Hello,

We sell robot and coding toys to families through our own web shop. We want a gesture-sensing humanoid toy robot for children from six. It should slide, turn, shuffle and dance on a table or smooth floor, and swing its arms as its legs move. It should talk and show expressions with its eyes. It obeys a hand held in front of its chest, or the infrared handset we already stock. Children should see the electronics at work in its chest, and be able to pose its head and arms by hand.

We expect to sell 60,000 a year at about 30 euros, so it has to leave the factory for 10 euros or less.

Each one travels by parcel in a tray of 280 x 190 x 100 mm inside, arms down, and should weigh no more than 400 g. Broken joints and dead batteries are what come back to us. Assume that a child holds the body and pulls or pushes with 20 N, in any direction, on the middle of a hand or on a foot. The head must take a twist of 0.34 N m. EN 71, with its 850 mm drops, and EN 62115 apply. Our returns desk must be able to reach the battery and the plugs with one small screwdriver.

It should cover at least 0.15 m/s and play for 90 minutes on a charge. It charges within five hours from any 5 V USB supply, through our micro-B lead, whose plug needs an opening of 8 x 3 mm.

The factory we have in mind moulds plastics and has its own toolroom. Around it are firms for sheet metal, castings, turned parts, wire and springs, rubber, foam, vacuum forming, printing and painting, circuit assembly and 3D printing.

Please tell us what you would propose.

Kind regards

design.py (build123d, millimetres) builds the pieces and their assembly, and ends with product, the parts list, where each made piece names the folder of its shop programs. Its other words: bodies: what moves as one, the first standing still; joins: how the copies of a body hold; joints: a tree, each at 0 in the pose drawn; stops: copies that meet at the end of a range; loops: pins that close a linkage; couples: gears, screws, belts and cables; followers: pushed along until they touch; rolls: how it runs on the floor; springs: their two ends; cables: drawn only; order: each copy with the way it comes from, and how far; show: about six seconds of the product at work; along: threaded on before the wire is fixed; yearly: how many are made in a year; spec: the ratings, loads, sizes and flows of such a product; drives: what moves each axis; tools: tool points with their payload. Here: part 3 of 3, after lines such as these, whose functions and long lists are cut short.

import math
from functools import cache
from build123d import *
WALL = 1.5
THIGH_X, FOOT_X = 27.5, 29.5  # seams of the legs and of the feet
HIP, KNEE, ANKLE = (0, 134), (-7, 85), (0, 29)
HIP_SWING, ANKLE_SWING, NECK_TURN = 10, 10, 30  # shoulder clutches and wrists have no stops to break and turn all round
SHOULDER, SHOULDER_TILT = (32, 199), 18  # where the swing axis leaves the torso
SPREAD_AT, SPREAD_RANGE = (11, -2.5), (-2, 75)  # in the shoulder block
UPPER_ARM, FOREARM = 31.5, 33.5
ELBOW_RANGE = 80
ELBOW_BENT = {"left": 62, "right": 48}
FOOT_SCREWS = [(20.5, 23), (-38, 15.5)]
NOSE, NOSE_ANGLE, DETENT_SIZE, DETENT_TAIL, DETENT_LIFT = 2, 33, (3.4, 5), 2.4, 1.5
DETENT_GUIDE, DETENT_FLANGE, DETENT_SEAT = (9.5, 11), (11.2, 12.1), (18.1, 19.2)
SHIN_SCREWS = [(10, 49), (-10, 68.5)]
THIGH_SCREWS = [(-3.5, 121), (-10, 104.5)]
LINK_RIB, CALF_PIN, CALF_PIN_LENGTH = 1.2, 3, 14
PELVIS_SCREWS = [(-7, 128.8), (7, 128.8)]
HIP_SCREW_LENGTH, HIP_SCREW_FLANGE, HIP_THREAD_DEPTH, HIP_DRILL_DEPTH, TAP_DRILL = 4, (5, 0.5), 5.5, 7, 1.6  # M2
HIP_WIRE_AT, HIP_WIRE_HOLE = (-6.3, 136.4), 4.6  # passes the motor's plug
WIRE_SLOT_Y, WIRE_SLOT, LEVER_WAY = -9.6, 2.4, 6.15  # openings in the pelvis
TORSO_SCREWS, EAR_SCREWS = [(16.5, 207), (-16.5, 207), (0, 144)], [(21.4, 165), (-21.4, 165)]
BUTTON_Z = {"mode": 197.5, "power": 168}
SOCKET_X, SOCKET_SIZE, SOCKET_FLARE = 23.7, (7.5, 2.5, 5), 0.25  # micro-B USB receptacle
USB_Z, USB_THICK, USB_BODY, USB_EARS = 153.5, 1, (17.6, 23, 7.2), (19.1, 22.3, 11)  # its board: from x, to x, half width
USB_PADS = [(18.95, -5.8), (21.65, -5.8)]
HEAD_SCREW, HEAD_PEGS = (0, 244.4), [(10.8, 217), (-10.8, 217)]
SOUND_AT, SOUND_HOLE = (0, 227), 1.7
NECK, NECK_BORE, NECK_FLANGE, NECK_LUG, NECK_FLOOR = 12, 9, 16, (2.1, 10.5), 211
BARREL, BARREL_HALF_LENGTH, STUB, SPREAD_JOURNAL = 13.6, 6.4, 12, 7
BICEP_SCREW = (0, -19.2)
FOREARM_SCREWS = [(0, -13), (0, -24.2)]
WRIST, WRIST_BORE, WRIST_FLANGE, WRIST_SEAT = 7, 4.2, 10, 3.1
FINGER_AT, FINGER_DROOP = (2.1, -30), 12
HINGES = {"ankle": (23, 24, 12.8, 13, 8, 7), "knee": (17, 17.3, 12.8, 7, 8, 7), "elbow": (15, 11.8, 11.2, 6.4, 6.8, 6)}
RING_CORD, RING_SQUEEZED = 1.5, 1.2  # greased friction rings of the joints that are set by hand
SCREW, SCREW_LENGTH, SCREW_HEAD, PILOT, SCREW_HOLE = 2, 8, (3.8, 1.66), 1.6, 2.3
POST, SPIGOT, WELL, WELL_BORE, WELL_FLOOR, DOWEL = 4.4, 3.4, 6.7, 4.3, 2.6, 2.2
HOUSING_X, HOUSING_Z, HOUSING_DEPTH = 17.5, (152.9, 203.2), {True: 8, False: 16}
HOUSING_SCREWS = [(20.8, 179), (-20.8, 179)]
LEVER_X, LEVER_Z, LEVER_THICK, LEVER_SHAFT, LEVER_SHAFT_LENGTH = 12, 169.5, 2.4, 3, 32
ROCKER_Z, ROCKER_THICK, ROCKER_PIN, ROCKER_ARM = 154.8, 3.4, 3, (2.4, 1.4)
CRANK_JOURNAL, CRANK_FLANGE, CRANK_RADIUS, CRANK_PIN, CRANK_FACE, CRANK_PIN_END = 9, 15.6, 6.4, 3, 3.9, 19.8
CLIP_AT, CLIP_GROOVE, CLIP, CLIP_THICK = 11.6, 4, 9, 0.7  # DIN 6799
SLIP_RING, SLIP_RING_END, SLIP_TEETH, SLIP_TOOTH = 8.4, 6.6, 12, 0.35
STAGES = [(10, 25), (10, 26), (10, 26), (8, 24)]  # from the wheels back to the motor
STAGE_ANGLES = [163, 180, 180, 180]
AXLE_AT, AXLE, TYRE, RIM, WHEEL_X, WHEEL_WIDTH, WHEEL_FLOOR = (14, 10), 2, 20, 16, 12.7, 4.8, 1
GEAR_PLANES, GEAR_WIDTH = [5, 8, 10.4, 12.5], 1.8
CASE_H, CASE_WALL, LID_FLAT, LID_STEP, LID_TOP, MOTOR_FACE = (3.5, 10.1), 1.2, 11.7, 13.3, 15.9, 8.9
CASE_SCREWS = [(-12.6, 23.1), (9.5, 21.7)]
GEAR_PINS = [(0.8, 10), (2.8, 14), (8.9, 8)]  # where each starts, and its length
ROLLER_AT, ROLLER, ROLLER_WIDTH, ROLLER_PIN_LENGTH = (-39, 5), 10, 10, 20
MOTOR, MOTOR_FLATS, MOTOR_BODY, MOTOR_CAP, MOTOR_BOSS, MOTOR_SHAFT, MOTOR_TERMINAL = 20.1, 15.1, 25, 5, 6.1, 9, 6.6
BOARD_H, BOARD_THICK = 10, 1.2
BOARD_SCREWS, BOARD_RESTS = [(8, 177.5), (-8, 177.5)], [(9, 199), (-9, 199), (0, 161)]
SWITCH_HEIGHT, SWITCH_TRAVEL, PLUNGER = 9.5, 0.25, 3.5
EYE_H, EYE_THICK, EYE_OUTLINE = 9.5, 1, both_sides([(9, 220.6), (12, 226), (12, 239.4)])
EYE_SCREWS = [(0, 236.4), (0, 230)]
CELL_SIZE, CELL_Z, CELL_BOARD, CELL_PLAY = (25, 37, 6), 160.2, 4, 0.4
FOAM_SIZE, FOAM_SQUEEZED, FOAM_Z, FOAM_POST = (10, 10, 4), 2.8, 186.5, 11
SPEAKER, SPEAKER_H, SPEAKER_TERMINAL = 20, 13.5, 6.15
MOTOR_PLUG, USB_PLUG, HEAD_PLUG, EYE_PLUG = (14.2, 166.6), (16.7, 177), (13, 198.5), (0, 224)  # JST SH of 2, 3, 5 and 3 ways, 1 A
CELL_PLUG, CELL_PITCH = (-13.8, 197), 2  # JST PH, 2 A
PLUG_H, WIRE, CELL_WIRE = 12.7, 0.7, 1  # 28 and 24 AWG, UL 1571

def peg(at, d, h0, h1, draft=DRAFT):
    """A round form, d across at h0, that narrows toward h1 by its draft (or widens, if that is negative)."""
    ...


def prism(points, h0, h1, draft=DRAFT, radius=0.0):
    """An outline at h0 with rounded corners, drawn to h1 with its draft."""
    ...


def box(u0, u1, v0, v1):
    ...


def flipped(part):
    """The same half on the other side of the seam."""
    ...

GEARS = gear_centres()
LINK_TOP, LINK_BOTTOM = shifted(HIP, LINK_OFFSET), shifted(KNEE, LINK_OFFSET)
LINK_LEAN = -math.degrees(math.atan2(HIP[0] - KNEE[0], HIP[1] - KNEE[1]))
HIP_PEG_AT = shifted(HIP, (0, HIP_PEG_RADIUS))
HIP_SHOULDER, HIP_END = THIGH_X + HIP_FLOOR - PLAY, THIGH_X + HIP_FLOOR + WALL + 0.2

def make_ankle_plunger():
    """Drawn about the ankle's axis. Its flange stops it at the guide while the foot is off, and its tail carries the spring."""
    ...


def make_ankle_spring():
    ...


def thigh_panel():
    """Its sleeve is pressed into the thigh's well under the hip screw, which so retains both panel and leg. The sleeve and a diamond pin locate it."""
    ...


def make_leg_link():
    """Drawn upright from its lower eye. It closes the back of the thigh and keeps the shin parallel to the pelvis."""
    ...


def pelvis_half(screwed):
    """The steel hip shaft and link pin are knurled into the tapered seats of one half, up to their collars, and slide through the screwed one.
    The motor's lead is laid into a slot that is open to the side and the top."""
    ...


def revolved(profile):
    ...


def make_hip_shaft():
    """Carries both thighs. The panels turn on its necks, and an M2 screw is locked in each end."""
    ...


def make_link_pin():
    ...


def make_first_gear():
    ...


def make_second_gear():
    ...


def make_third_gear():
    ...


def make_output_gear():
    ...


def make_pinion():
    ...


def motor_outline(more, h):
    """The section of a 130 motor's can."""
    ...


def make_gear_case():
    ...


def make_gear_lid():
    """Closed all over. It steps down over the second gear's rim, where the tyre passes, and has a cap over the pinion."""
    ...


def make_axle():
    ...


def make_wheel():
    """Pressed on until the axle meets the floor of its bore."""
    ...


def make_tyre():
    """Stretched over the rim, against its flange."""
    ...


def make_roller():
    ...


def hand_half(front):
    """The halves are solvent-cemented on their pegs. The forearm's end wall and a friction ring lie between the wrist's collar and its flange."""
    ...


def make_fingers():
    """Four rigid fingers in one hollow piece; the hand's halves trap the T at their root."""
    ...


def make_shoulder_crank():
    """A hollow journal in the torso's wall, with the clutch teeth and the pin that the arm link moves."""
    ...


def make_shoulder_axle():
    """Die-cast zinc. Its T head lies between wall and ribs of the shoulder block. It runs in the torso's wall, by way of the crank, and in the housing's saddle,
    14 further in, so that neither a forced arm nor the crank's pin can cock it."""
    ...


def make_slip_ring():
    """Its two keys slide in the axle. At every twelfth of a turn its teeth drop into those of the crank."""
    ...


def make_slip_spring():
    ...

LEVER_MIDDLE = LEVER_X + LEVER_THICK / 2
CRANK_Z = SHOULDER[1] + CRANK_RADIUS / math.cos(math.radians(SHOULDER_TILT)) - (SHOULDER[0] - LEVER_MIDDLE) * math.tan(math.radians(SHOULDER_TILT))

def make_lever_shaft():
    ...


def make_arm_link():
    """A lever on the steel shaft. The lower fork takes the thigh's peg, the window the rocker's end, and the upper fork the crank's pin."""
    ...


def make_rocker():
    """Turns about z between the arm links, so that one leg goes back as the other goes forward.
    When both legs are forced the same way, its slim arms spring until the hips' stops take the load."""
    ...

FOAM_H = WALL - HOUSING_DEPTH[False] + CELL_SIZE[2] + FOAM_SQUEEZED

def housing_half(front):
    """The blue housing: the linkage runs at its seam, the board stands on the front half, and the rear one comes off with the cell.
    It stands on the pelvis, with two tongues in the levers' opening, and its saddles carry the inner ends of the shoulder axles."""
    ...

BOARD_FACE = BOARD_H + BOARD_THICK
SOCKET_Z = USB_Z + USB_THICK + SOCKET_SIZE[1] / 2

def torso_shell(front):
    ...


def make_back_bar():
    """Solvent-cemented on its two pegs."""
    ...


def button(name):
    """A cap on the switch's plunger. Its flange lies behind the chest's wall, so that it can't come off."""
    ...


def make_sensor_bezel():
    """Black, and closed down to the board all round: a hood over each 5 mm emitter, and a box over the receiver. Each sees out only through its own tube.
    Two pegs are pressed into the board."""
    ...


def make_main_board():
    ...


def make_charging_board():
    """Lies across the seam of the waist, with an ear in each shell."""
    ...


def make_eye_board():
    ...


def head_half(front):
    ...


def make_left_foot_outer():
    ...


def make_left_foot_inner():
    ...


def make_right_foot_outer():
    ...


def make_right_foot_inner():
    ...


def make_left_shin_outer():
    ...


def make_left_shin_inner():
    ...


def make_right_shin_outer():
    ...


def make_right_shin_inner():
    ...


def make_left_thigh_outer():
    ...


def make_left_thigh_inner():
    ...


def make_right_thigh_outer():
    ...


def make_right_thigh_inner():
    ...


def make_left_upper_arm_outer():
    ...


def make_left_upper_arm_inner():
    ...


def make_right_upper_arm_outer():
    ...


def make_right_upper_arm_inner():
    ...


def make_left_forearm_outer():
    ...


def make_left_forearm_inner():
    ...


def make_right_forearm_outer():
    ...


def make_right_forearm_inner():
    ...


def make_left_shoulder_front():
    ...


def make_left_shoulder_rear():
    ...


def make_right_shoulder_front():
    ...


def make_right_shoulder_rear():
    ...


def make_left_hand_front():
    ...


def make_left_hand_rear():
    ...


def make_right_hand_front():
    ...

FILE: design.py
def make_right_hand_rear():
    return hand_half(False)


def make_left_thigh_panel():
    return thigh_panel()


def make_right_thigh_panel():
    return flipped(thigh_panel())


def make_left_pelvis():
    return pelvis_half(screwed=True)


def make_right_pelvis():
    return flipped(pelvis_half(screwed=False))


def make_housing_front():
    return housing_half(True)


def make_housing_rear():
    return flipped(housing_half(False))


def make_chest_shell():
    return torso_shell(True)


def make_back_shell():
    return flipped(torso_shell(False))


def make_visor():
    return head_half(True)


def make_head_rear():
    return flipped(head_half(False))


def make_mode_button():
    return button("mode")


def make_power_button():
    return button("power")


# ---- Bought parts

def make_screw():
    r, head, high = SCREW / 2, SCREW_HEAD[0] / 2, SCREW_HEAD[1]
    return revolved([(0, -SCREW_LENGTH), (0.2, -SCREW_LENGTH), (r, 1.6 - SCREW_LENGTH), (r, 0), (head, 0), (head, 0.58 * high), (0.68 * head, high), (0, high)])


def make_axle_clip():
    with BuildPart() as clip:
        with BuildSketch():
            Circle(CLIP / 2)
            Circle(CLIP_GROOVE / 2, mode=Mode.SUBTRACT)
            Polygon((0, -1.67), (CLIP / 2, -1.67), (CLIP / 2, 1.67), (0, 1.67), align=None, mode=Mode.SUBTRACT)
        extrude(amount=CLIP_THICK)
    return clip.part


def make_hip_screw():
    (d, thick), r, long = HIP_SCREW_FLANGE, SCREW / 2, HIP_SCREW_LENGTH
    return revolved([(0, -long), (r - 0.2, -long), (r, 0.2 - long), (r, 0), (d / 2, 0), (d / 2, thick), (1.75, thick), (1.75, 1.1), (1.2, 1.7), (0, 1.7)])


def steel_pin(d, length):
    return revolved([(0, 0), (0.4 * d, 0), (d / 2, 0.1 * d), (d / 2, length - 0.1 * d), (0.4 * d, length), (0, length)])


def make_first_gear_pin():
    return steel_pin(AXLE, GEAR_PINS[2][1])


def make_second_gear_pin():
    return steel_pin(AXLE, GEAR_PINS[1][1])


def make_third_gear_pin():
    return steel_pin(AXLE, GEAR_PINS[0][1])


def make_roller_pin():
    return steel_pin(AXLE, ROLLER_PIN_LENGTH)


def make_calf_pin():
    return steel_pin(CALF_PIN, CALF_PIN_LENGTH)


def friction_ring(bore):
    with BuildPart() as ring:
        Torus((bore + RING_CORD) / 2, RING_CORD / 2)
    return ring.part


def make_friction_ring():
    return friction_ring(SPREAD_JOURNAL)


def make_elbow_ring():
    return friction_ring(HINGES["elbow"][5])


def make_neck_ring():
    return friction_ring(NECK)


def make_motor():
    """Size 130: can, end cap, both bearings and the terminals."""
    with BuildPart() as motor:
        add(Solid.extrude(Face(motor_outline(0, 0)), (0, 0, MOTOR_CAP - MOTOR_BODY)))
        fillet(motor.faces().sort_by(Axis.Z)[-1].edges(), 0.9)
        add([Solid.extrude(Face(motor_outline(-0.5, -MOTOR_BODY)), (0, 0, MOTOR_CAP)), peg((0, 0), MOTOR_BOSS, -MOTOR_BODY - 1.5, 1.6, 0)])
        with Locations(*((s * MOTOR_TERMINAL, 0, -MOTOR_BODY - 1.5) for s in (1, -1))):
            Box(0.4, 2, 3)
        add(peg((0, 0), AXLE + 0.04, -2.6, 2, 0), mode=Mode.SUBTRACT)
    return motor.part


def make_motor_shaft():
    """Its end is knurled for the pinion; the knurl is drawn plain, at its mean diameter."""
    r, knurl, start = AXLE / 2, AXLE / 2 + 0.01, GEAR_PLANES[3] - MOTOR_FACE
    return revolved([(0, -2.5), (r, -2.5), (r, start), (knurl, start), (knurl, MOTOR_SHAFT - 0.2), (r - 0.2, MOTOR_SHAFT), (0, MOTOR_SHAFT)])


def make_cell():
    wide, long, thick = CELL_SIZE
    with BuildPart() as cell:
        Box(wide, long - CELL_BOARD, thick, align=(Align.CENTER, Align.MIN, Align.MIN))
        fillet(cell.edges().filter_by(Axis.Y), 0.3 * thick)
        chamfer(cell.faces().sort_by(Axis.Y)[0].edges(), 0.4)
        with Locations((0, long - CELL_BOARD / 2 - 0.2, thick / 4)):
            Box(wide - 3, CELL_BOARD - 0.4, 0.3)  # the foil's sealed edge
    return cell.part


def make_cell_protection():
    wide, long, thick = CELL_SIZE
    with BuildPart() as guard:
        with Locations((0, long - CELL_BOARD / 2, thick / 2)):
            Box(wide - 1.5, CELL_BOARD, 0.8 * thick)
        fillet(guard.edges().filter_by(Axis.X), 0.12 * thick)
        with Locations((0, long - CELL_BOARD / 2 - 0.2, thick / 4)):
            Box(wide - 3, CELL_BOARD - 0.4, 0.3, mode=Mode.SUBTRACT)
    return guard.part


def make_foam_pad():
    """Stuck on the front housing's post, it keeps the cell on the floor of its bay."""
    with BuildPart() as foam:
        Box(*FOAM_SIZE, align=(Align.CENTER, Align.CENTER, Align.MAX))
    return foam.part


def make_speaker_basket():
    r = SPEAKER / 2
    with BuildPart() as basket:
        add(revolved([(0, -2), (7.3, -2), (7.6, -0.5), (r, -0.5), (r, -1), (8.1, -1), (7.7, -2.5), (5, -2.5), (5, -3.6), (4.6, -4), (0, -4)]))
        with PolarLocations(6.15, 6):
            Cylinder(0.8, 10, mode=Mode.SUBTRACT)
    return basket.part


def make_speaker_cone():
    line = [(0, -0.5), (2, -0.7), (3.6, -1.4), (6.2, -0.5), (6.9, -0.35), (7.6, -0.5), (SPEAKER / 2 - 1.62, -0.5)]
    return revolved(line + [(r, h + 0.25) for r, h in reversed(line)])


def make_speaker_gasket():
    return revolved(box(SPEAKER / 2 - 1.6, SPEAKER / 2, -0.5, 0))


def make_speaker_terminals():
    with BuildPart() as terminals:
        with Locations((0, -SPEAKER_TERMINAL, -2.8)):
            Box(3.8, 1.7, 0.6)
    return terminals.part


def make_switch_body():
    with BuildPart() as body:
        Box(6, 6, 3.5, align=(Align.CENTER, Align.CENTER, Align.MIN))
        with GridLocations(7.4, 4.5, 2, 2):
            Box(1.6, 0.7, 0.3, align=(Align.CENTER, Align.CENTER, Align.MIN))
        add(peg((0, 0), PLUNGER + 0.2, 2.7 - SWITCH_TRAVEL, 4, 0), mode=Mode.SUBTRACT)
    return body.part


def make_switch_plunger():
    return revolved([(0, 2.7), (PLUNGER / 2, 2.7), (PLUNGER / 2, SWITCH_HEIGHT - 0.15), (PLUNGER / 2 - 0.15, SWITCH_HEIGHT), (0, SWITCH_HEIGHT)])


def make_charging_socket():
    """Micro-B USB receptacle, mouth up, with its flared lips beyond the board's edge."""
    wide, high, deep = SOCKET_SIZE
    with BuildPart() as socket:
        add([prism(box(-wide / 2 - more, wide / 2 + more, -high / 2 - more, high / 2 + more), h, 0, 0, 0.5) for more, h in ((0, -deep), (SOCKET_FLARE, -0.5))])
        add(prism(box(-3.45, 3.45, -0.93, 0.93), -3.5, 1, 0, 0.4) - prism(box(-2.5, 2.5, 0.05, 0.65), -4, -0.8, 0), mode=Mode.SUBTRACT)
    return socket.part


# ---- Where the pieces lie. Copies count left first, then right.

SIDES = {"left": 1, "right": -1}
SIDEWAYS, FORWARD, OVER = Location(Plane.YZ), Location(Plane.XZ), Rot(0, 180, 0)
LEG = {side: Pos(s * THIGH_X, 0, 0) * SIDEWAYS for side, s in SIDES.items()}
FOOT = {side: Pos(s * FOOT_X, 0, 0) * SIDEWAYS for side, s in SIDES.items()}
BLOCK, CLUTCH, ARM, ELBOW, HAND = {}, {}, {}, {}, {}
for side, s in SIDES.items():
    root = Pos(s * SHOULDER[0], 0, SHOULDER[1]) * Rot(0, -s * SHOULDER_TILT, 0)
    spread = root * Pos(s * SPREAD_AT[0], 0, SPREAD_AT[1])
    elbow = spread * Pos(0, 0, -UPPER_ARM) * Rot(-ELBOW_BENT[side], 0, 0)
    outward = Rot(0, 0, 90 - 90 * s)
    BLOCK[side], CLUTCH[side] = root * outward * FORWARD, root * outward * Rot(0, 0, 180) * SIDEWAYS
    ARM[side], ELBOW[side], HAND[side] = spread * SIDEWAYS, elbow * SIDEWAYS, elbow * Pos(0, 0, -FOREARM) * outward * FORWARD
CELL = FORWARD * Pos(0, CELL_Z, WALL - HOUSING_DEPTH[False])
SPEAKER_PLACE = FORWARD * Pos(*SOUND_AT, -SPEAKER_H) * OVER
SWITCHES = [FORWARD * Pos(0, z, BOARD_FACE) for z in BUTTON_Z.values()]

PHASES = [0]  # a tooth of each gear lies in a gap of the one before
for (pinion, wheel), angle in zip(STAGES, STAGE_ANGLES):
    PHASES.append(angle + 180 + (180 - wheel * (PHASES[-1] - angle)) / pinion)


def gears(k, h=0.0):
    return [foot * Pos(*GEARS[k], h) * Rot(0, 0, PHASES[k]) for foot in FOOT.values()]


def facing(frame, at, h, way):
    """A place at h on the upper (1) or lower (-1) side of a seam, turned away from it."""
    return frame * Pos(*at, way * h) * (OVER if way < 0 else Pos())


# The small screws, in sets: the half's frame, the places, the height of the heads' seats, and the side they come from
SCREW_SETS = {"housing": (FORWARD, HOUSING_SCREWS, WALL, -1), "board": (FORWARD, BOARD_SCREWS, BOARD_FACE, 1), "back": (FORWARD, TORSO_SCREWS, WELL_FLOOR, -1),
              "ears": (FORWARD, EAR_SCREWS, WALL, 1), "pelvis": (SIDEWAYS, PELVIS_SCREWS, WELL_FLOOR, 1),
              "head": (FORWARD, [HEAD_SCREW], WELL_FLOOR, -1), "eyes": (FORWARD, EYE_SCREWS, -EYE_H, -1)}
for side, s in SIDES.items():
    SCREW_SETS |= {f"{side} case": (FOOT[side], CASE_SCREWS, LID_FLAT, 1), f"{side} foot": (FOOT[side], FOOT_SCREWS, WELL_FLOOR, -s),
                   f"{side} shin": (LEG[side], SHIN_SCREWS, WELL_FLOOR, -s), f"{side} thigh": (LEG[side], THIGH_SCREWS, WELL_FLOOR, s),
                   f"{side} shoulder": (BLOCK[side], [SPREAD_AT], WELL_FLOOR, -s), f"{side} upper arm": (ARM[side], [BICEP_SCREW], WELL_FLOOR, -s),
                   f"{side} forearm": (ELBOW[side], FOREARM_SCREWS, WELL_FLOOR, -s)}
SCREWS = [(name, facing(frame, at, h, way)) for name, (frame, places, h, way) in SCREW_SETS.items() for at in places]

RINGS = [facing(block, SPREAD_AT, BARREL_HALF_LENGTH + RING_SQUEEZED / 2, way) for block in BLOCK.values() for way in (1, -1)]
RINGS += [hand * Pos(0, WRIST_SEAT - RING_SQUEEZED / 2) * Rot(90, 0, 0) for hand in HAND.values()]
WHEELS = [facing(foot, AXLE_AT, WHEEL_X, way) for foot in FOOT.values() for way in (1, -1)]

if __name__ == "__main__":
    screw = make_screw()
    assembly = Compound(children=[
        FORWARD * make_chest_shell(),  # Chest shell-1
        FORWARD * make_back_shell(),  # Back shell-1
        Rot(0, 0, 180) * FORWARD * make_back_bar(),  # Back bar-1
        FORWARD * make_sensor_bezel(),  # Sensor bezel-1
        FORWARD * make_housing_front(),  # Housing front-1
        FORWARD * make_housing_rear(),  # Housing rear-1
        SIDEWAYS * make_left_pelvis(),  # Left pelvis-1
        SIDEWAYS * make_right_pelvis(),  # Right pelvis-1
        SIDEWAYS * Pos(*HIP) * make_hip_shaft(),  # Hip shaft-1
        SIDEWAYS * Pos(*LINK_TOP) * make_link_pin(),  # Link pin-1
        *[facing(SIDEWAYS, HIP, HIP_END, s) * make_hip_screw() for s in SIDES.values()],  # Hip screw
        FORWARD * Pos(0, 0, BOARD_H) * make_main_board(),  # Main board-1
        *[place * make_switch_body() for place in SWITCHES],  # Switch body
        *[place * make_switch_plunger() for place in SWITCHES],  # Switch plunger
        FORWARD * Pos(0, BUTTON_Z["mode"]) * make_mode_button(),  # Mode button-1
        FORWARD * Pos(0, BUTTON_Z["power"]) * make_power_button(),  # Power button-1
        CELL * make_cell(),  # Cell-1
        CELL * make_cell_protection(),  # Cell protection-1
        FORWARD * Pos(0, FOAM_Z, FOAM_H) * make_foam_pad(),  # Foam pad-1
        Pos(0, 0, USB_Z) * make_charging_board(),  # Charging board-1
        SIDEWAYS * Pos(0, SOCKET_Z, SOCKET_X) * make_charging_socket(),  # Charging socket-1
        SIDEWAYS * Pos(0, LEVER_Z) * make_lever_shaft(),  # Lever shaft-1
        *[facing(SIDEWAYS, (0, LEVER_Z), 0, s) * make_arm_link() for s in SIDES.values()],  # Arm link
        Pos(0, 0, ROCKER_Z) * make_rocker(),  # Rocker-1
        FORWARD * make_visor(),  # Visor-1
        FORWARD * make_head_rear(),  # Head rear-1
        Pos(0, 0, NECK_FLOOR + RING_SQUEEZED / 2) * make_neck_ring(),  # Neck ring-1
        FORWARD * Pos(0, 0, EYE_H) * make_eye_board(),  # Eye board-1
        SPEAKER_PLACE * make_speaker_basket(),  # Speaker basket-1
        SPEAKER_PLACE * make_speaker_cone(),  # Speaker cone-1
        SPEAKER_PLACE * make_speaker_gasket(),  # Speaker gasket-1
        SPEAKER_PLACE * make_speaker_terminals(),  # Speaker terminals-1
        LEG["left"] * make_left_thigh_outer(),  # Left thigh outer-1
        LEG["left"] * make_left_thigh_inner(),  # Left thigh inner-1
        LEG["left"] * make_left_thigh_panel(),  # Left thigh panel-1
        LEG["left"] * make_left_shin_outer(),  # Left shin outer-1
        LEG["left"] * make_left_shin_inner(),  # Left shin inner-1
        FOOT["left"] * make_left_foot_outer(),  # Left foot outer-1
        FOOT["left"] * make_left_foot_inner(),  # Left foot inner-1
        BLOCK["left"] * make_left_shoulder_front(),  # Left shoulder front-1
        BLOCK["left"] * make_left_shoulder_rear(),  # Left shoulder rear-1
        ARM["left"] * make_left_upper_arm_outer(),  # Left upper arm outer-1
        ARM["left"] * make_left_upper_arm_inner(),  # Left upper arm inner-1
        ELBOW["left"] * make_left_forearm_outer(),  # Left forearm outer-1
        ELBOW["left"] * make_left_forearm_inner(),  # Left forearm inner-1
        HAND["left"] * make_left_hand_front(),  # Left hand front-1
        HAND["left"] * make_left_hand_rear(),  # Left hand rear-1
        LEG["right"] * make_right_thigh_outer(),  # Right thigh outer-1
        LEG["right"] * make_right_thigh_inner(),  # Right thigh inner-1
        LEG["right"] * make_right_thigh_panel(),  # Right thigh panel-1
        LEG["right"] * make_right_shin_outer(),  # Right shin outer-1
        LEG["right"] * make_right_shin_inner(),  # Right shin inner-1
        FOOT["right"] * make_right_foot_outer(),  # Right foot outer-1
        FOOT["right"] * make_right_foot_inner(),  # Right foot inner-1
        BLOCK["right"] * make_right_shoulder_front(),  # Right shoulder front-1
        BLOCK["right"] * make_right_shoulder_rear(),  # Right shoulder rear-1
        ARM["right"] * make_right_upper_arm_outer(),  # Right upper arm outer-1
        ARM["right"] * make_right_upper_arm_inner(),  # Right upper arm inner-1
        ELBOW["right"] * make_right_forearm_outer(),  # Right forearm outer-1
        ELBOW["right"] * make_right_forearm_inner(),  # Right forearm inner-1
        HAND["right"] * make_right_hand_front(),  # Right hand front-1
        HAND["right"] * make_right_hand_rear(),  # Right hand rear-1
        *[leg * Pos(*LINK_BOTTOM) * Rot(0, 0, LINK_LEAN) * make_leg_link() for leg in LEG.values()],  # Leg link
        *[leg * Pos(*LINK_BOTTOM, -CALF_PIN_LENGTH / 2) * make_calf_pin() for leg in LEG.values()],  # Calf pin
        *[place * make_friction_ring() for place in RINGS],  # Friction ring
        *[foot * make_gear_case() for foot in FOOT.values()],  # Gear case
        *[foot * make_gear_lid() for foot in FOOT.values()],  # Gear lid
        *[foot * Pos(*GEARS[4], MOTOR_FACE) * make_motor() for foot in FOOT.values()],  # Motor
        *[place * make_motor_shaft() for place in gears(4, MOTOR_FACE)],  # Motor shaft
        *[place * make_pinion() for place in gears(4, GEAR_PLANES[3])],  # Pinion
        *[place * make_first_gear() for place in gears(3)],  # First gear
        *[place * make_second_gear() for place in gears(2)],  # Second gear
        *[place * make_third_gear() for place in gears(1)],  # Third gear
        *[place * make_output_gear() for place in gears(0)],  # Output gear
        *[place * make_first_gear_pin() for place in gears(3, GEAR_PINS[2][0])],  # First gear pin
        *[place * make_second_gear_pin() for place in gears(2, GEAR_PINS[1][0])],  # Second gear pin
        *[place * make_third_gear_pin() for place in gears(1, GEAR_PINS[0][0])],  # Third gear pin
        *[place * make_axle() for place in gears(0)],  # Axle
        *[place * make_wheel() for place in WHEELS],  # Wheel
        *[place * make_tyre() for place in WHEELS],  # Tyre
        *[foot * Pos(*ROLLER_AT) * make_roller() for foot in FOOT.values()],  # Roller
        *[foot * Pos(*ROLLER_AT, -ROLLER_PIN_LENGTH / 2) * make_roller_pin() for foot in FOOT.values()],  # Roller pin
        *[foot * Pos(*ANKLE) * make_ankle_plunger() for foot in FOOT.values()],  # Ankle plunger
        *[foot * Pos(*ANKLE) * Rot(0, -90, 0) * Pos(0, 0, DETENT_FLANGE[1]) * make_ankle_spring() for foot in FOOT.values()],  # Ankle spring
        *[frame * make_shoulder_crank() for frame in CLUTCH.values()],  # Shoulder crank
        *[frame * make_shoulder_axle() for frame in CLUTCH.values()],  # Shoulder axle
        *[frame * make_slip_ring() for frame in CLUTCH.values()],  # Slip ring
        *[frame * Pos(0, 0, SLIP_RING_END) * make_slip_spring() for frame in CLUTCH.values()],  # Slip spring
        *[facing(frame, (0, 0), HINGES["elbow"][3] + RING_SQUEEZED / 2, way) * make_elbow_ring() for frame in ELBOW.values() for way in (1, -1)],  # Elbow ring
        *[frame * Pos(*FINGER_AT) * Rot(0, 0, 180 + FINGER_DROOP) * Rot(-90, 0, 0) * make_fingers() for frame in HAND.values()],  # Fingers
        *[frame * Pos(0, 0, CLIP_AT) * Rot(0, 0, 90) * make_axle_clip() for frame in CLUTCH.values()],  # Axle clip
        *[place * screw for _, place in SCREWS],  # Screw
    ])


def spot(frame, *at):
    return [round(x, 3) for x in (frame * Pos(*at)).position]


def heading(frame, *way):
    return [round(x, 5) for x in (frame * Pos(*way)).position - frame.position]


def screws(*sets):
    return [f"Screw-{k + 1}" for k, (name, _) in enumerate(SCREWS) if name in sets]


def put(copies, way=None, travel=30):
    return {"put": copies if isinstance(copies, list) else [copies]} | ({"from": list(way), "travel": travel} if way else {})


def screwing(name):
    frame, _, _, way = SCREW_SETS[name]
    return put(screws(name), heading(frame, 0, 0, way), 35)


def group(name, first, *steps):
    return {"group": name, "steps": [put(first), *steps]}


def hinge(name, on, moves, at, axis, limits=None, **more):
    return {"name": name, "type": "hinge", "on": on, "moves": moves, "at": list(at), "axis": list(axis)} | ({"range": list(limits)} if limits else {}) | more


def wire(finish, *points, d=WIRE):
    """A lead through (body, x, y, z), at each point along the line between its neighbours."""
    places = [Vector(p[1:]) for p in points]
    ways = [(b - a).normalized() for a, b in zip(places[:1] + places, places[1:] + places[-1:])]
    return {"d": d, "finish": f"{finish} plastic", "through": [[p[0], [round(x, 2) for x in p[1:]], [round(x, 3) for x in way]] for p, way in zip(points, ways)]}


def made(material, finish, *names):
    return {name: {"folder": name.lower().replace(" ", "_"), "material": material, "finish": finish} for name in names}


def bought(name, parts):
    return {part: {"bought": name, "material": material, "finish": finish, "grams": grams} for part, (material, finish, grams) in parts.items()}


def paired(*names):
    return [f"{side.title()} {name}" for side in SIDES for name in names]


BLACK, POM = "#111113 plastic", "acetal (POM)"
X, Y, Z, BACK_X, BACK_Y = (1, 0, 0), (0, 1, 0), (0, 0, 1), (-1, 0, 0), (0, -1, 0)
pieces = {
    **made("ABS", BLACK, *paired("foot outer", "foot inner", "shin outer", "shin inner", "thigh outer", "thigh inner", "pelvis", "shoulder front", "shoulder rear",
                                 "upper arm outer", "upper arm inner", "forearm outer", "forearm inner", "hand front", "hand rear"),
           "Fingers", "Leg link", "Head rear", "Back bar", "Sensor bezel", "Mode button", "Power button", "Wheel"),
    **made("ABS", "#c6c8ce paint", *paired("thigh panel")),
    **made("ABS", "clear", "Chest shell", "Back shell"),  # the clear grade is MABS
    **made("PC", "#0c0c10 plastic", "Visor"),  # smoked, so that the eyes shine through; it looks black when they are off
    **made("ABS", "#1572dc plastic", "Housing front", "Housing rear"),
    **made(POM, "grey plastic", "Gear case", "Gear lid"),
    **made(POM, "white plastic", "Second gear", "Output gear", "Roller", "Rocker", "Shoulder crank", "Ankle plunger"),
    **made("zinc", "zinc", "Shoulder axle"),
    **made("PA6", "white plastic", "First gear", "Third gear", "Arm link", "Slip ring"),
    **made("TPE", "black rubber", "Tyre"),
    **made("brass C360", "brass", "Pinion"),
    **made("cold-heading steel C10C", "nickel", "Axle", "Lever shaft"),
    **made("bolt steel 23MnB4", "blackened steel", "Link pin"),
    **made("free-cutting steel 11SMn30", "nickel", "Hip shaft"),
    **made("stainless steel 304", "stainless steel", "Slip spring", "Ankle spring"),  # hard-drawn spring wire
    **made("FR4", "green", "Main board", "Eye board", "Charging board"),
    "Screw": {"bought": "TAPPING 2x8"}, "Axle clip": {"bought": "DIN6799 4"},
    "First gear pin": {"bought": "ISO2338 2x8"}, "Second gear pin": {"bought": "ISO2338 2x14"}, "Third gear pin": {"bought": "ISO2338 2x10"},
    "Roller pin": {"bought": "ISO2338 2x20"}, "Calf pin": {"bought": "ISO2338 3x14"},
    "Friction ring": {"bought": "ORING 7x1.5"}, "Elbow ring": {"bought": "ORING 6x1.5"}, "Neck ring": {"bought": "ORING 12x1.5"},
    **bought("small brushed DC motor 130, 3.7 V, 13000 rpm, knurled shaft", {"Motor": ("steel", "zinc steel", 16.6), "Motor shaft": ("steel", "steel", 0.27)}),
    **bought("lithium pouch cell 602535 with protection board and 10k thermistor, 3.7 V, 0.5 Ah, 5 C, 6 x 25 x 37", {"Cell": ("cell in aluminium foil", "aluminium", 8.9), "Cell protection": ("polyimide tape over a board", "yellow", 0.8)}),
    **bought("self-adhesive EVA foam pad 10 x 10 x 4", {"Foam pad": ("foam", "white", 0.03)}),
    **bought("flanged pan-head screw PWM M2 x 4, cross recess, with locking patch", {"Hip screw": ("steel", "zinc steel", 0.23)}),
    **bought("small loudspeaker 20 x 4, 8 ohm, 0.5 W", {"Speaker basket": ("zinc steel", "zinc steel", 2.4), "Speaker cone": ("polyester film", "black", 0.08),
                                                      "Speaker gasket": ("grey board", "grey", 0.04), "Speaker terminals": ("epoxy board with solder pads", "green", 0.01)}),
    **bought("tactile switch 6 x 6 x 9.5, surface mount, 1.6 N", {"Switch body": ("pa6", "black plastic", 0.25), "Switch plunger": ("pom", "grey plastic", 0.09)}),
    **bought("micro-B USB receptacle, surface mount with four through-hole legs, 5 V 1.8 A", {"Charging socket": ("steel", "nickel", 0.3)}),
}
pieces["Speaker cone"]["flexible"] = True
pieces["Hip screw"]["threads"] = [{"male": True, "d": SCREW, "pitch": 0.4, "from": [0, 0, 0], "to": [0, 0, -HIP_SCREW_LENGTH]}]

SPEAKER_UNIT = [f"Speaker {name}-1" for name in ("basket", "cone", "gasket", "terminals")]
bodies = {"torso": ["Chest shell-1"], "head": ["Visor-1", "Head rear-1", "Neck ring-1", "Eye board-1", *SPEAKER_UNIT, *screws("head", "eyes")], "rocker": ["Rocker-1"]}
joints = [hinge("neck", "torso", "head", (0, 0, NECK_FLOOR), Z, (-NECK_TURN, NECK_TURN), holds_by=["Neck ring-1", "Chest shell-1"]),
          hinge("rocker", "torso", "rocker", (0, 0, ROCKER_Z), Z)]
joins = [["Back bar-1", "Back shell-1", "glue"], ["Foam pad-1", "Housing front-1", "glue"], ["Speaker gasket-1", "Head rear-1", "glue"],
         ["Hip shaft-1", "Right pelvis-1", "press"], ["Link pin-1", "Right pelvis-1", "press"], ["Sensor bezel-1", "Main board-1", "press"], ["Charging socket-1", "Charging board-1", "solder"]]
stops = [{"joint": "neck", "at": at, "between": ["Head rear-1", "Back shell-1"]} for at in (-NECK_TURN, NECK_TURN)]
loops, couples, followers, springs, drives, cables, legs, arms = [], [], [], [], [], [], [], []
for n, (name, z) in enumerate(BUTTON_Z.items(), 1):
    bodies[f"{name} button"] = [f"{name.title()} button-1", f"Switch plunger-{n}"]
    joints.append({"name": f"{name} button", "type": "slide", "on": "torso", "moves": f"{name} button", "at": spot(FORWARD, 0, z, BOARD_FACE + SWITCH_HEIGHT), "axis": Y, "range": [0, SWITCH_TRAVEL]})
    joins += [[f"Switch body-{n}", "Main board-1", "solder"], [f"{name.title()} button-1", f"Switch plunger-{n}", "press"]]

for n, (side, s) in enumerate(SIDES.items(), 1):
    def own(name):
        return f"{side.title()} {name}-1"

    def its(name):
        return f"{side} {name}"

    leg, foot, clutch, out, back_in = LEG[side], FOOT[side], CLUTCH[side], (s, 0, 0), (-s, 0, 0)
    plus, minus = 2 * n - 1, 2 * n  # of the pairs of wheels and elbow rings, the one toward +x and the one toward -x
    lid_half, tail_half = ("outer", "inner")[::s]
    train = [("wheels", "Output gear"), ("third gear", "Third gear"), ("second gear", "Second gear"), ("first gear", "First gear"), ("rotor", "Pinion")]
    pins, plunger = [f"{piece} pin-{n}" for _, piece in train[1:4]], f"Ankle plunger-{n}"
    tail, seat = (spot(foot, ANKLE[0] - far, ANKLE[1]) for far in (DETENT_FLANGE[1], DETENT_SEAT[0]))

    # Leg and foot drive
    bodies |= {its("thigh"): [own("thigh outer"), own("thigh inner"), own("thigh panel"), *screws(its("thigh"))], its("leg link"): [f"Leg link-{n}"],
               its("shin"): [own("shin outer"), own("shin inner"), f"Calf pin-{n}", *screws(its("shin"))], its("roller"): [f"Roller-{n}"],
               its("foot"): [own("foot outer"), own("foot inner"), f"Gear case-{n}", f"Gear lid-{n}", f"Motor-{n}", *pins, f"Roller pin-{n}", f"Ankle spring-{n}", *screws(its("foot"), its("case"))],
               its("plunger"): [plunger],
               **{its(name): [f"{piece}-{n}"] for name, piece in train}}
    bodies[its("wheels")] += [f"Axle-{n}", *(f"{piece}-{k}" for piece in ("Wheel", "Tyre") for k in (plus, minus))]
    bodies[its("rotor")].append(f"Motor shaft-{n}")
    # The foot drives move and hold the hips by way of the floor
    joints += [hinge(its("hip"), "torso", its("thigh"), spot(leg, *HIP), BACK_X, (-HIP_SWING, HIP_SWING), holds_by="load"),
               hinge(its("knee"), its("thigh"), its("shin"), spot(leg, *KNEE), X), hinge(its("leg link"), "torso", its("leg link"), spot(leg, *LINK_TOP), BACK_X),
               hinge(its("ankle"), its("shin"), its("foot"), spot(foot, *ANKLE), X, (-ANKLE_SWING, ANKLE_SWING), holds_by=[plunger, own("shin outer")], lifted=True),
               {"name": its("detent"), "type": "slide", "on": its("foot"), "moves": its("plunger"), "at": tail, "axis": BACK_Y, "range": [0, DETENT_LIFT]},
               hinge(its("roller"), its("foot"), its("roller"), spot(foot, *ROLLER_AT), X),
               *(hinge(its(name), its("foot"), its(name), spot(foot, *at, h), X) for (name, _), at, h in zip(train, GEARS, [0, *GEAR_PLANES[1:], MOTOR_FACE]))]
    loops.append({"between": [its("shin"), its("leg link")], "at": spot(leg, *LINK_BOTTOM), "axis": X})
    followers.append({"joint": its("detent"), "between": [plunger, own("shin outer")], "toward": -1})
    springs.append({"copy": f"Ankle spring-{n}", "from": [its("plunger"), tail], "to": [its("foot"), seat]})
    couples += [{"follows": its(b), "drive": its(a), "ratio": -wheel / pinion, "between": [f"{q}-{n}", f"{p}-{n}"]} for (a, p), (b, q), (pinion, wheel) in zip(train, train[1:], STAGES)]
    # At the bridge's limit of 0.43 A the motor gives 0.6 mN m, and four stages of 90% leave 20 mN m; the tyres slip at about 8
    drives.append({"joint": its("wheels"), "by": [f"Motor-{n}", f"Motor shaft-{n}"], "rated": 0.015, "peak": 0.02, "speed": 960, "brake": False})
    stops += [{"joint": its("hip"), "at": k * HIP_SWING, "between": [own("thigh inner"), own("pelvis")]} for k in (1, -1)]
    stops += [{"joint": its("ankle"), "at": k * ANKLE_SWING, "between": [own("foot outer"), own("shin outer")]} for k in (1, -1)]
    joins += [[own("thigh panel"), own("thigh outer"), "press"], [f"Motor-{n}", f"Gear case-{n}", "press"], [f"Pinion-{n}", f"Motor shaft-{n}", "press"],
              [f"Output gear-{n}", f"Axle-{n}", "press"], *([pin, f"Gear case-{n}", "press"] for pin in pins),
              *([f"{a}-{k}", b, "press"] for k in (plus, minus) for a, b in (("Wheel", f"Axle-{n}"), ("Tyre", f"Wheel-{k}")))]
    legs += [group(its("axle"), f"Axle-{n}", put(f"Output gear-{n}", BACK_X)), *(group(f"wheel {k}", f"Wheel-{k}", put(f"Tyre-{k}", way)) for k, way in ((plus, X), (minus, BACK_X))),
             group(its("gearbox"), f"Gear case-{n}", put([f"Motor-{n}", f"Motor shaft-{n}"], BACK_X), put(pins, X), put(f"@{side} axle", X, 40),
                   *(put(f"{piece}-{n}", X) for _, piece in train[1:]), put(f"Gear lid-{n}", X), screwing(its("case")), put(f"@wheel {plus}", X), put(f"@wheel {minus}", BACK_X)),
             group(its("drive half"), own(f"foot {lid_half}"), put(f"@{side} gearbox", BACK_X, 45), put(f"Roller pin-{n}", BACK_X), put(f"Roller-{n}", BACK_X)),
             group(its("sprung plunger"), plunger, put(f"Ankle spring-{n}", BACK_Y)),
             group(its("leg"), own("thigh outer"), put(f"Leg link-{n}", back_in), put(own("thigh inner"), back_in), screwing(its("thigh")),
                   put(own("shin outer"), out), put(f"Calf pin-{n}", back_in), put(own("shin inner"), back_in), screwing(its("shin")),
                   put(f"@{side} drive half", X, 50), put(f"@{side} sprung plunger", BACK_X), put(own(f"foot {tail_half}"), BACK_X), screwing(its("foot")))]
    for k, (finish, terminal) in zip((1, -1), (("red", [(-7, 18.2, -10), (-9.5, 16, -16)]), ("black", [(-7.8, 19.2, -9.6), (-13, 19, -17.2), (-22, 18.4, -17.4)]))):
        x, (u, v), (a, b), gap = s * THIGH_X + k * WIRE * 0.6, HIP_WIRE_AT, MOTOR_PLUG, k * WIRE * 0.6
        torso = [(a + 1.4, -PLUG_H, b + k / 2), (a + 5.2, -PLUG_H, b + k / 2), (21.8 + gap, -11.6, 165.2 + gap), (21.6 + gap, -9.8, 161.6 - gap / 2), (18.4, -9.2, 158.4 - gap), (14.8 + gap, -9.2, 156.2 - gap / 2),
                 (13.5 + gap, WIRE_SLOT_Y, 151), (13.5 + gap, WIRE_SLOT_Y, 142), (14.2, -8.2 + gap, v + 1.2), (16.4, u - 0.3 + gap, v)]
        cables.append(wire(finish, *(("torso", s * p[0], *p[1:]) for p in torso),
                           *((its("thigh"), *p) for p in ((19.5 * s, u + gap, v), (s * 23, -7 + gap, v - 0.8), (s * 25.8 + gap, -8.2 + gap, 131.5), (x, -9.6, 126), (x, -10, 120), (x, -5.5, 112), (x, -3.6, 104.5),
                                                          (x, -6.5, 97), (x, KNEE[0], 90), (x, KNEE[0], 80))),
                           *((its("shin"), x, *p) for p in ((KNEE[0] + 0.6, 75), (-3.5, 68), (0, 56), (0, 42), (0, 30), (0, 23.6))),
                           *((its("foot"), *spot(foot, *p)) for p in ((-1.9, 20.6 - gap, -s * 2 - 2.2), *terminal, (GEARS[4][0] + k * (MOTOR_TERMINAL + 0.3), GEARS[4][1] + 1, MOTOR_FACE - MOTOR_BODY - 1.8)))))

    # Arm and its linkage
    front_ring, rear_ring = (f"Friction ring-{k}" for k in (plus, minus)[::s])
    wrist_ring, slip_ring = f"Friction ring-{n + 4}", f"Slip ring-{n}"
    bodies |= {its("arm link"): [f"Arm link-{n}"], its("crank"): [f"Shoulder crank-{n}"], its("slip ring"): [slip_ring],
               its("shoulder"): [own("shoulder front"), own("shoulder rear"), front_ring, rear_ring, f"Shoulder axle-{n}", f"Slip spring-{n}", f"Axle clip-{n}", *screws(its("shoulder"))],
               its("upper arm"): [own("upper arm outer"), own("upper arm inner"), *screws(its("upper arm"))],
               its("forearm"): [own("forearm outer"), own("forearm inner"), f"Elbow ring-{plus}", f"Elbow ring-{minus}", *screws(its("forearm"))],
               its("hand"): [own("hand front"), own("hand rear"), f"Fingers-{n}", wrist_ring]}
    joins.append([own("hand front"), own("hand rear"), "glue"])
    along, swing, bent = heading(clutch, 0, 0, 1), heading(clutch, 0, 0, s), (-ELBOW_BENT[side], ELBOW_RANGE - ELBOW_BENT[side])
    outer_ring, inner_ring = (f"Elbow ring-{k}" for k in (plus, minus)[::s])
    joints += [hinge(its("arm link"), "torso", its("arm link"), (s * LEVER_X / 2, 0, LEVER_Z), X), hinge(its("swing"), "torso", its("crank"), spot(clutch, 0, 0, 1), swing),
               hinge(its("raise"), its("crank"), its("shoulder"), spot(clutch, 0, 0, 2), swing, holds_by=[slip_ring, f"Shoulder crank-{n}"], after={its("spread"): 25}),  # spread, to pass the head
               {"name": its("slip"), "type": "slide", "on": its("shoulder"), "moves": its("slip ring"), "at": spot(clutch, 0, 0, SLIP_RING_END - 1), "axis": along, "range": [0, SLIP_TOOTH + 0.1]},
               hinge(its("spread"), its("shoulder"), its("upper arm"), spot(ARM[side], 0, 0), (0, -s, 0), SPREAD_RANGE, holds_by=[rear_ring, own("upper arm outer")]),
               hinge(its("elbow"), its("upper arm"), its("forearm"), spot(ELBOW[side], 0, 0), heading(ELBOW[side], 0, 0, -1), bent, holds_by=[outer_ring, own("upper arm outer")]),
               hinge(its("wrist"), its("forearm"), its("hand"), spot(HAND[side], 0, 1), heading(HAND[side], 0, s, 0), holds_by=[wrist_ring, own("forearm outer")])]
    # Rocker and crank turn about other axes than the link, so their ends slide both along and across it
    in_fork = tuple(Vector(heading(clutch, 0, 1, 0)) - Vector(Z) * (CRANK_RADIUS / (CRANK_Z - LEVER_Z)))
    loops += [{"type": "slot", "between": [its("arm link"), other], "at": (s * LEVER_MIDDLE, 0, z), "axis": axis, "along": way} for other, z, axis, way in (
        (its("thigh"), HIP_PEG_AT[1], X, Z), ("rocker", ROCKER_Z + ROCKER_THICK / 2, X, (s, 0, 1)), (its("crank"), CRANK_Z, along, in_fork))]
    followers.append({"joint": its("slip"), "between": [slip_ring, f"Shoulder crank-{n}"], "toward": -1})
    springs.append({"copy": f"Slip spring-{n}", "from": [its("slip ring"), spot(clutch, 0, 0, SLIP_RING_END)], "to": [its("shoulder"), spot(clutch, 0, 0, CLIP_AT)]})
    stops += [{"joint": its("spread"), "at": at, "between": [own("upper arm outer" if at > 0 else "upper arm inner"), own("shoulder front")]} for at in SPREAD_RANGE]
    stops += [{"joint": its("elbow"), "at": at, "between": [own("forearm outer"), own("upper arm outer")]} for at in bent]
    palm, beside, across = heading(HAND[side], 0, 0, s), heading(ARM[side], 0, 0, s), heading(ARM[side], 0, 0, -s)
    arms += [group(its("hand"), own("hand rear"), put(f"Fingers-{n}", palm), put(own("hand front"), palm), put(wrist_ring, heading(HAND[side], 0, 1, 0))),
             group(its("forearm with hand"), own("forearm outer"), put(outer_ring, across), put(f"@{side} hand", across)),
             group(its("forearm cover"), own("forearm inner"), put(inner_ring, beside)),
             group(its("shoulder with axle"), own("shoulder front"), put([f"Shoulder axle-{n}", front_ring], Y)),
             group(its("shoulder cover"), own("shoulder rear"), put(rear_ring, BACK_Y)),
             group(its("arm"), own("upper arm outer"), put(own("upper arm inner"), across), screwing(its("upper arm")),
                   put(f"@{side} forearm with hand", beside), put(f"@{side} forearm cover", across), screwing(its("forearm")),
                   put(f"@{side} shoulder with axle", BACK_Y), put(f"@{side} shoulder cover", Y), screwing(its("shoulder")),
                   *(put(copy, along) for copy in (f"Shoulder crank-{n}", slip_ring, f"Slip spring-{n}")), put(f"Axle clip-{n}", heading(clutch, 0, -1, 0), 8))]

# The cell's minus, thermistor and plus leave the housing by a notch under the right shoulder
for k, finish in ((1, "black"), (0, "white"), (-1, "red")):
    (a, b), gap = CELL_PLUG, 1.1 * k * CELL_WIRE
    lead = [(a - 1.5, -13.6, b + k * CELL_PITCH), (a - 8.5, -13.6, b + k * CELL_PITCH), (-25.6 - gap, -12.3, 194.8 + gap), (-25.4 - gap, -9.4, 190.4), (-23.4 - gap, -5, 187.6), (-22.4 - gap, 2.5, 187.4),
            (-20.2 - gap / 2, 6.3 + gap, 187.9), (-16.7, 6.9 + gap, 188), (-12, 6.7 + gap / 2, 189.6 - gap), (-7 + gap, 6.8, 195.4 - gap / 2), (-4 + 2 * gap, 7.6, 199.6), (-3 + 2 * gap, 10.4, 199.8),
            (-3 + 2 * gap, 11.6, CELL_Z + CELL_SIZE[1])]
    cables.append(wire(finish, *(("torso", *p) for p in lead), d=CELL_WIRE))
for k, finish, pad in zip((-1, 1), ("black", "red"), USB_PADS):
    (a, b), gap = USB_PLUG, k * WIRE * 0.6
    lead = [(*pad, USB_Z + USB_THICK), (*pad, USB_Z + 3), (21.6 + gap, -6, 161), (23.6 + gap, -6.6, 168), (25 + gap, -9, 174.4), (24.2 + gap, -12.1, b + 0.8 * k), (a + 5.2, -PLUG_H, b + k), (a + 1.4, -PLUG_H, b + k)]
    cables.append(wire(finish, *(("torso", *p) for p in lead)))
OVER_BOARD = [(0, -15.5, 0), (0.1, -18.4, 0.3), (0.6, -20.2, 2.8), (2, -19.4, 6.6), (4, -15.8, 8.6), (5, -12, 9.2)]  # from the head's upright plug: inward, y, up
# From J5: the speaker's plus and minus, then VBAT to the middle of the eye board's plug, and each eye's return to its own side
for k, (finish, eye) in zip(range(2, -3, -1), (("white", None), ("black", None), ("red", 0), ("yellow", 1), ("blue", -1))):
    end = [(k - 0.6, 2, 216.6), (k - 2, 6.4, 218.4), (2 * k - 3, SPEAKER_H - 3.1, SOUND_AT[1] - SPEAKER_TERMINAL)] if k > 0 else [
        (k + 0.4, -3, 216 + (eye > 0)), (eye, -7.6, 216.6 + (eye > 0) / 2), (eye, -10.7, 218.2), (eye, -EYE_H - EYE_THICK - 1.5, EYE_PLUG[1] - 2.6)]
    lead = [*((HEAD_PLUG[0] + k - x, y, HEAD_PLUG[1] + z) for x, y, z in OVER_BOARD), (k + 4.5, -6.5, 206), (k + 1.6, -2.2, 206.4)]
    cables.append(wire(finish, *(("torso", *p) for p in lead), *(("head", *p) for p in ((k + 0.3, -0.2, 209.5), (k, 0, 213.2), *end))))

order = [*legs, *arms,
         group("linkage", "Lever shaft-1", put("Arm link-1", X), put("Rocker-1", BACK_X), put("Arm link-2", BACK_X)),
         group("board", "Main board-1", *(put([f"Switch body-{n}", f"Switch plunger-{n}"], BACK_Y) for n in (1, 2)), put(["Mode button-1", "Power button-1"], BACK_Y), put("Sensor bezel-1", BACK_Y)),
         group("housing lid", "Housing front-1", put("Foam pad-1", Y)),
         group("core", "Housing rear-1", put(["Cell-1", "Cell protection-1"], BACK_Y), put("@linkage", BACK_Y), put("@housing lid", BACK_Y),
               screwing("housing"), put("@board", BACK_Y), screwing("board")),
         group("face", "Visor-1", put("Eye board-1", Y), screwing("eyes")),
         group("head", "Head rear-1", put(SPEAKER_UNIT, BACK_Y), put("@face", BACK_Y), screwing("head"), put("Neck ring-1", (0, 0, -1))),
         group("back", "Back shell-1", put("Back bar-1", Y)), group("charging port", "Charging board-1", put("Charging socket-1", Z)),
         put("Right pelvis-1"), put(["Hip shaft-1", "Link pin-1"], X, 45), put("Left pelvis-1", X, 45), screwing("pelvis"),
         *(put(copy, (s, 0, 0), 40) for n, (side, s) in enumerate(SIDES.items(), 1) for copy in (f"@{side} leg", f"{side.title()} thigh panel-1", f"Hip screw-{n}")),
         # The core stands on the pelvis, the arms plug into its saddles, and the back is screwed to it. With the front still open, every lead is plugged in
         put("@core", Z), *(put(f"@{side} arm", heading(CLUTCH[side], 0, 0, -1), 40) for side in SIDES), put("@back", Y, 45), screwing("ears"),
         put("@charging port", BACK_Y), put("@head", BACK_Y, 45), put("Chest shell-1", BACK_Y, 45), screwing("back")]

product = {
    "name": "Gesture-sensing humanoid toy robot", "yearly": 60000,
    "pieces": pieces, "bodies": bodies, "joins": joins, "joints": joints, "stops": stops, "loops": loops, "couples": couples, "followers": followers, "springs": springs,
    "drives": drives,
    "tools": [{"on": f"Fingers-{n}", "at": spot(hand, *FINGER_AT), "payload_kg": 0} for n, hand in enumerate(HAND.values(), 1)],
    "rolls": {"along": BACK_Y, "wheels": [["left wheels", "Tyre-1", "Tyre-2"], ["right wheels", "Tyre-3", "Tyre-4"], ["left roller", "Roller-1"], ["right roller", "Roller-2"]]},
    # Rails: +5V from the charging board (0.15 A, two leads to the outer pins of J2, which has three so that no motor's plug fits it) feeds the MCP73833 charger, which has a timer, reads the cell's thermistor and puts out the amber lamp when the cell is full.
    # VCELL, 3.7 V from the protected cell (three 24 AWG leads to J1, rated 2 A), comes through a 1.5 A fuse. A P-channel switch makes VBAT of it for bridge, amplifier and eyes (1.15 A, 1.4 A at the peaks of speech),
    # and an MCP1700 the 3 V rail of controller, speech memory, gesture sensor and the handset's receiver.
    # The power button closes that switch and the controller holds it, until the button is pressed again, the robot lies idle or the cell runs low. Off, the cell gives a few microamperes.
    # +5V holds the switch open, so that the robot can't run on its lead and the charge ends.
    # Foot motors: one half of the HR8833 each, limited to 0.43 A, by a 28 AWG pair from J3 or J4 through pelvis, hip, knee and ankle.
    # Speaker (PAM8302A, 0.2 A) and the two eyes (a transistor each, 24 mA): five leads from J5 through the neck.
    # The two infrared emitters with their receiver, the handset's receiver below the bezel, and both buttons sit on the main board.
    # A leg's lead comes with its plug on. It is laid into the seams of thigh and shin, soldered to the motor before the foot is closed, and drops into the pelvis's slot as the leg goes on.
    # Each lead runs straight for the length of its plug, which isn't drawn
    "cables": cables,
    "order": order,
    "show": [{"light": True, "seconds": 0.3},
             {"move": {"roll": 30, "left hip": 9, "neck": 20}, "seconds": 0.8},
             {"move": {"roll": 60, "left hip": -9, "neck": -20}, "seconds": 0.9},
             {"move": {"roll": 90, "left hip": 9, "neck": 0}, "seconds": 0.9},
             {"move": {"roll": 120, "left hip": 0, "left raise": 60, "right spread": 55, "left elbow": -40, "right elbow": 30, "left wrist": 70, "right wrist": -70}, "seconds": 1.4},
             {"move": {"roll": 0, "left raise": 0, "right raise": 60, "right spread": 0, "left spread": 55, "left elbow": 15, "right elbow": -30, "left wrist": 0, "right wrist": 0}, "seconds": 1.7}],
    # The loads are what a child's 20 N on a foot or hand puts on the stops while the other hand holds the robot, and a toy's twist test on the head.
    "spec": {"size": [None, None, 250], "grams": 310, "volts": 3.7,
             "loads": [{"joint": joint, "newton_metres": torque} for joint, torque in (("left hip", 1), ("left ankle", 1), ("left spread", 1.8), ("left elbow", 1.2), ("neck", 0.34))]},
}
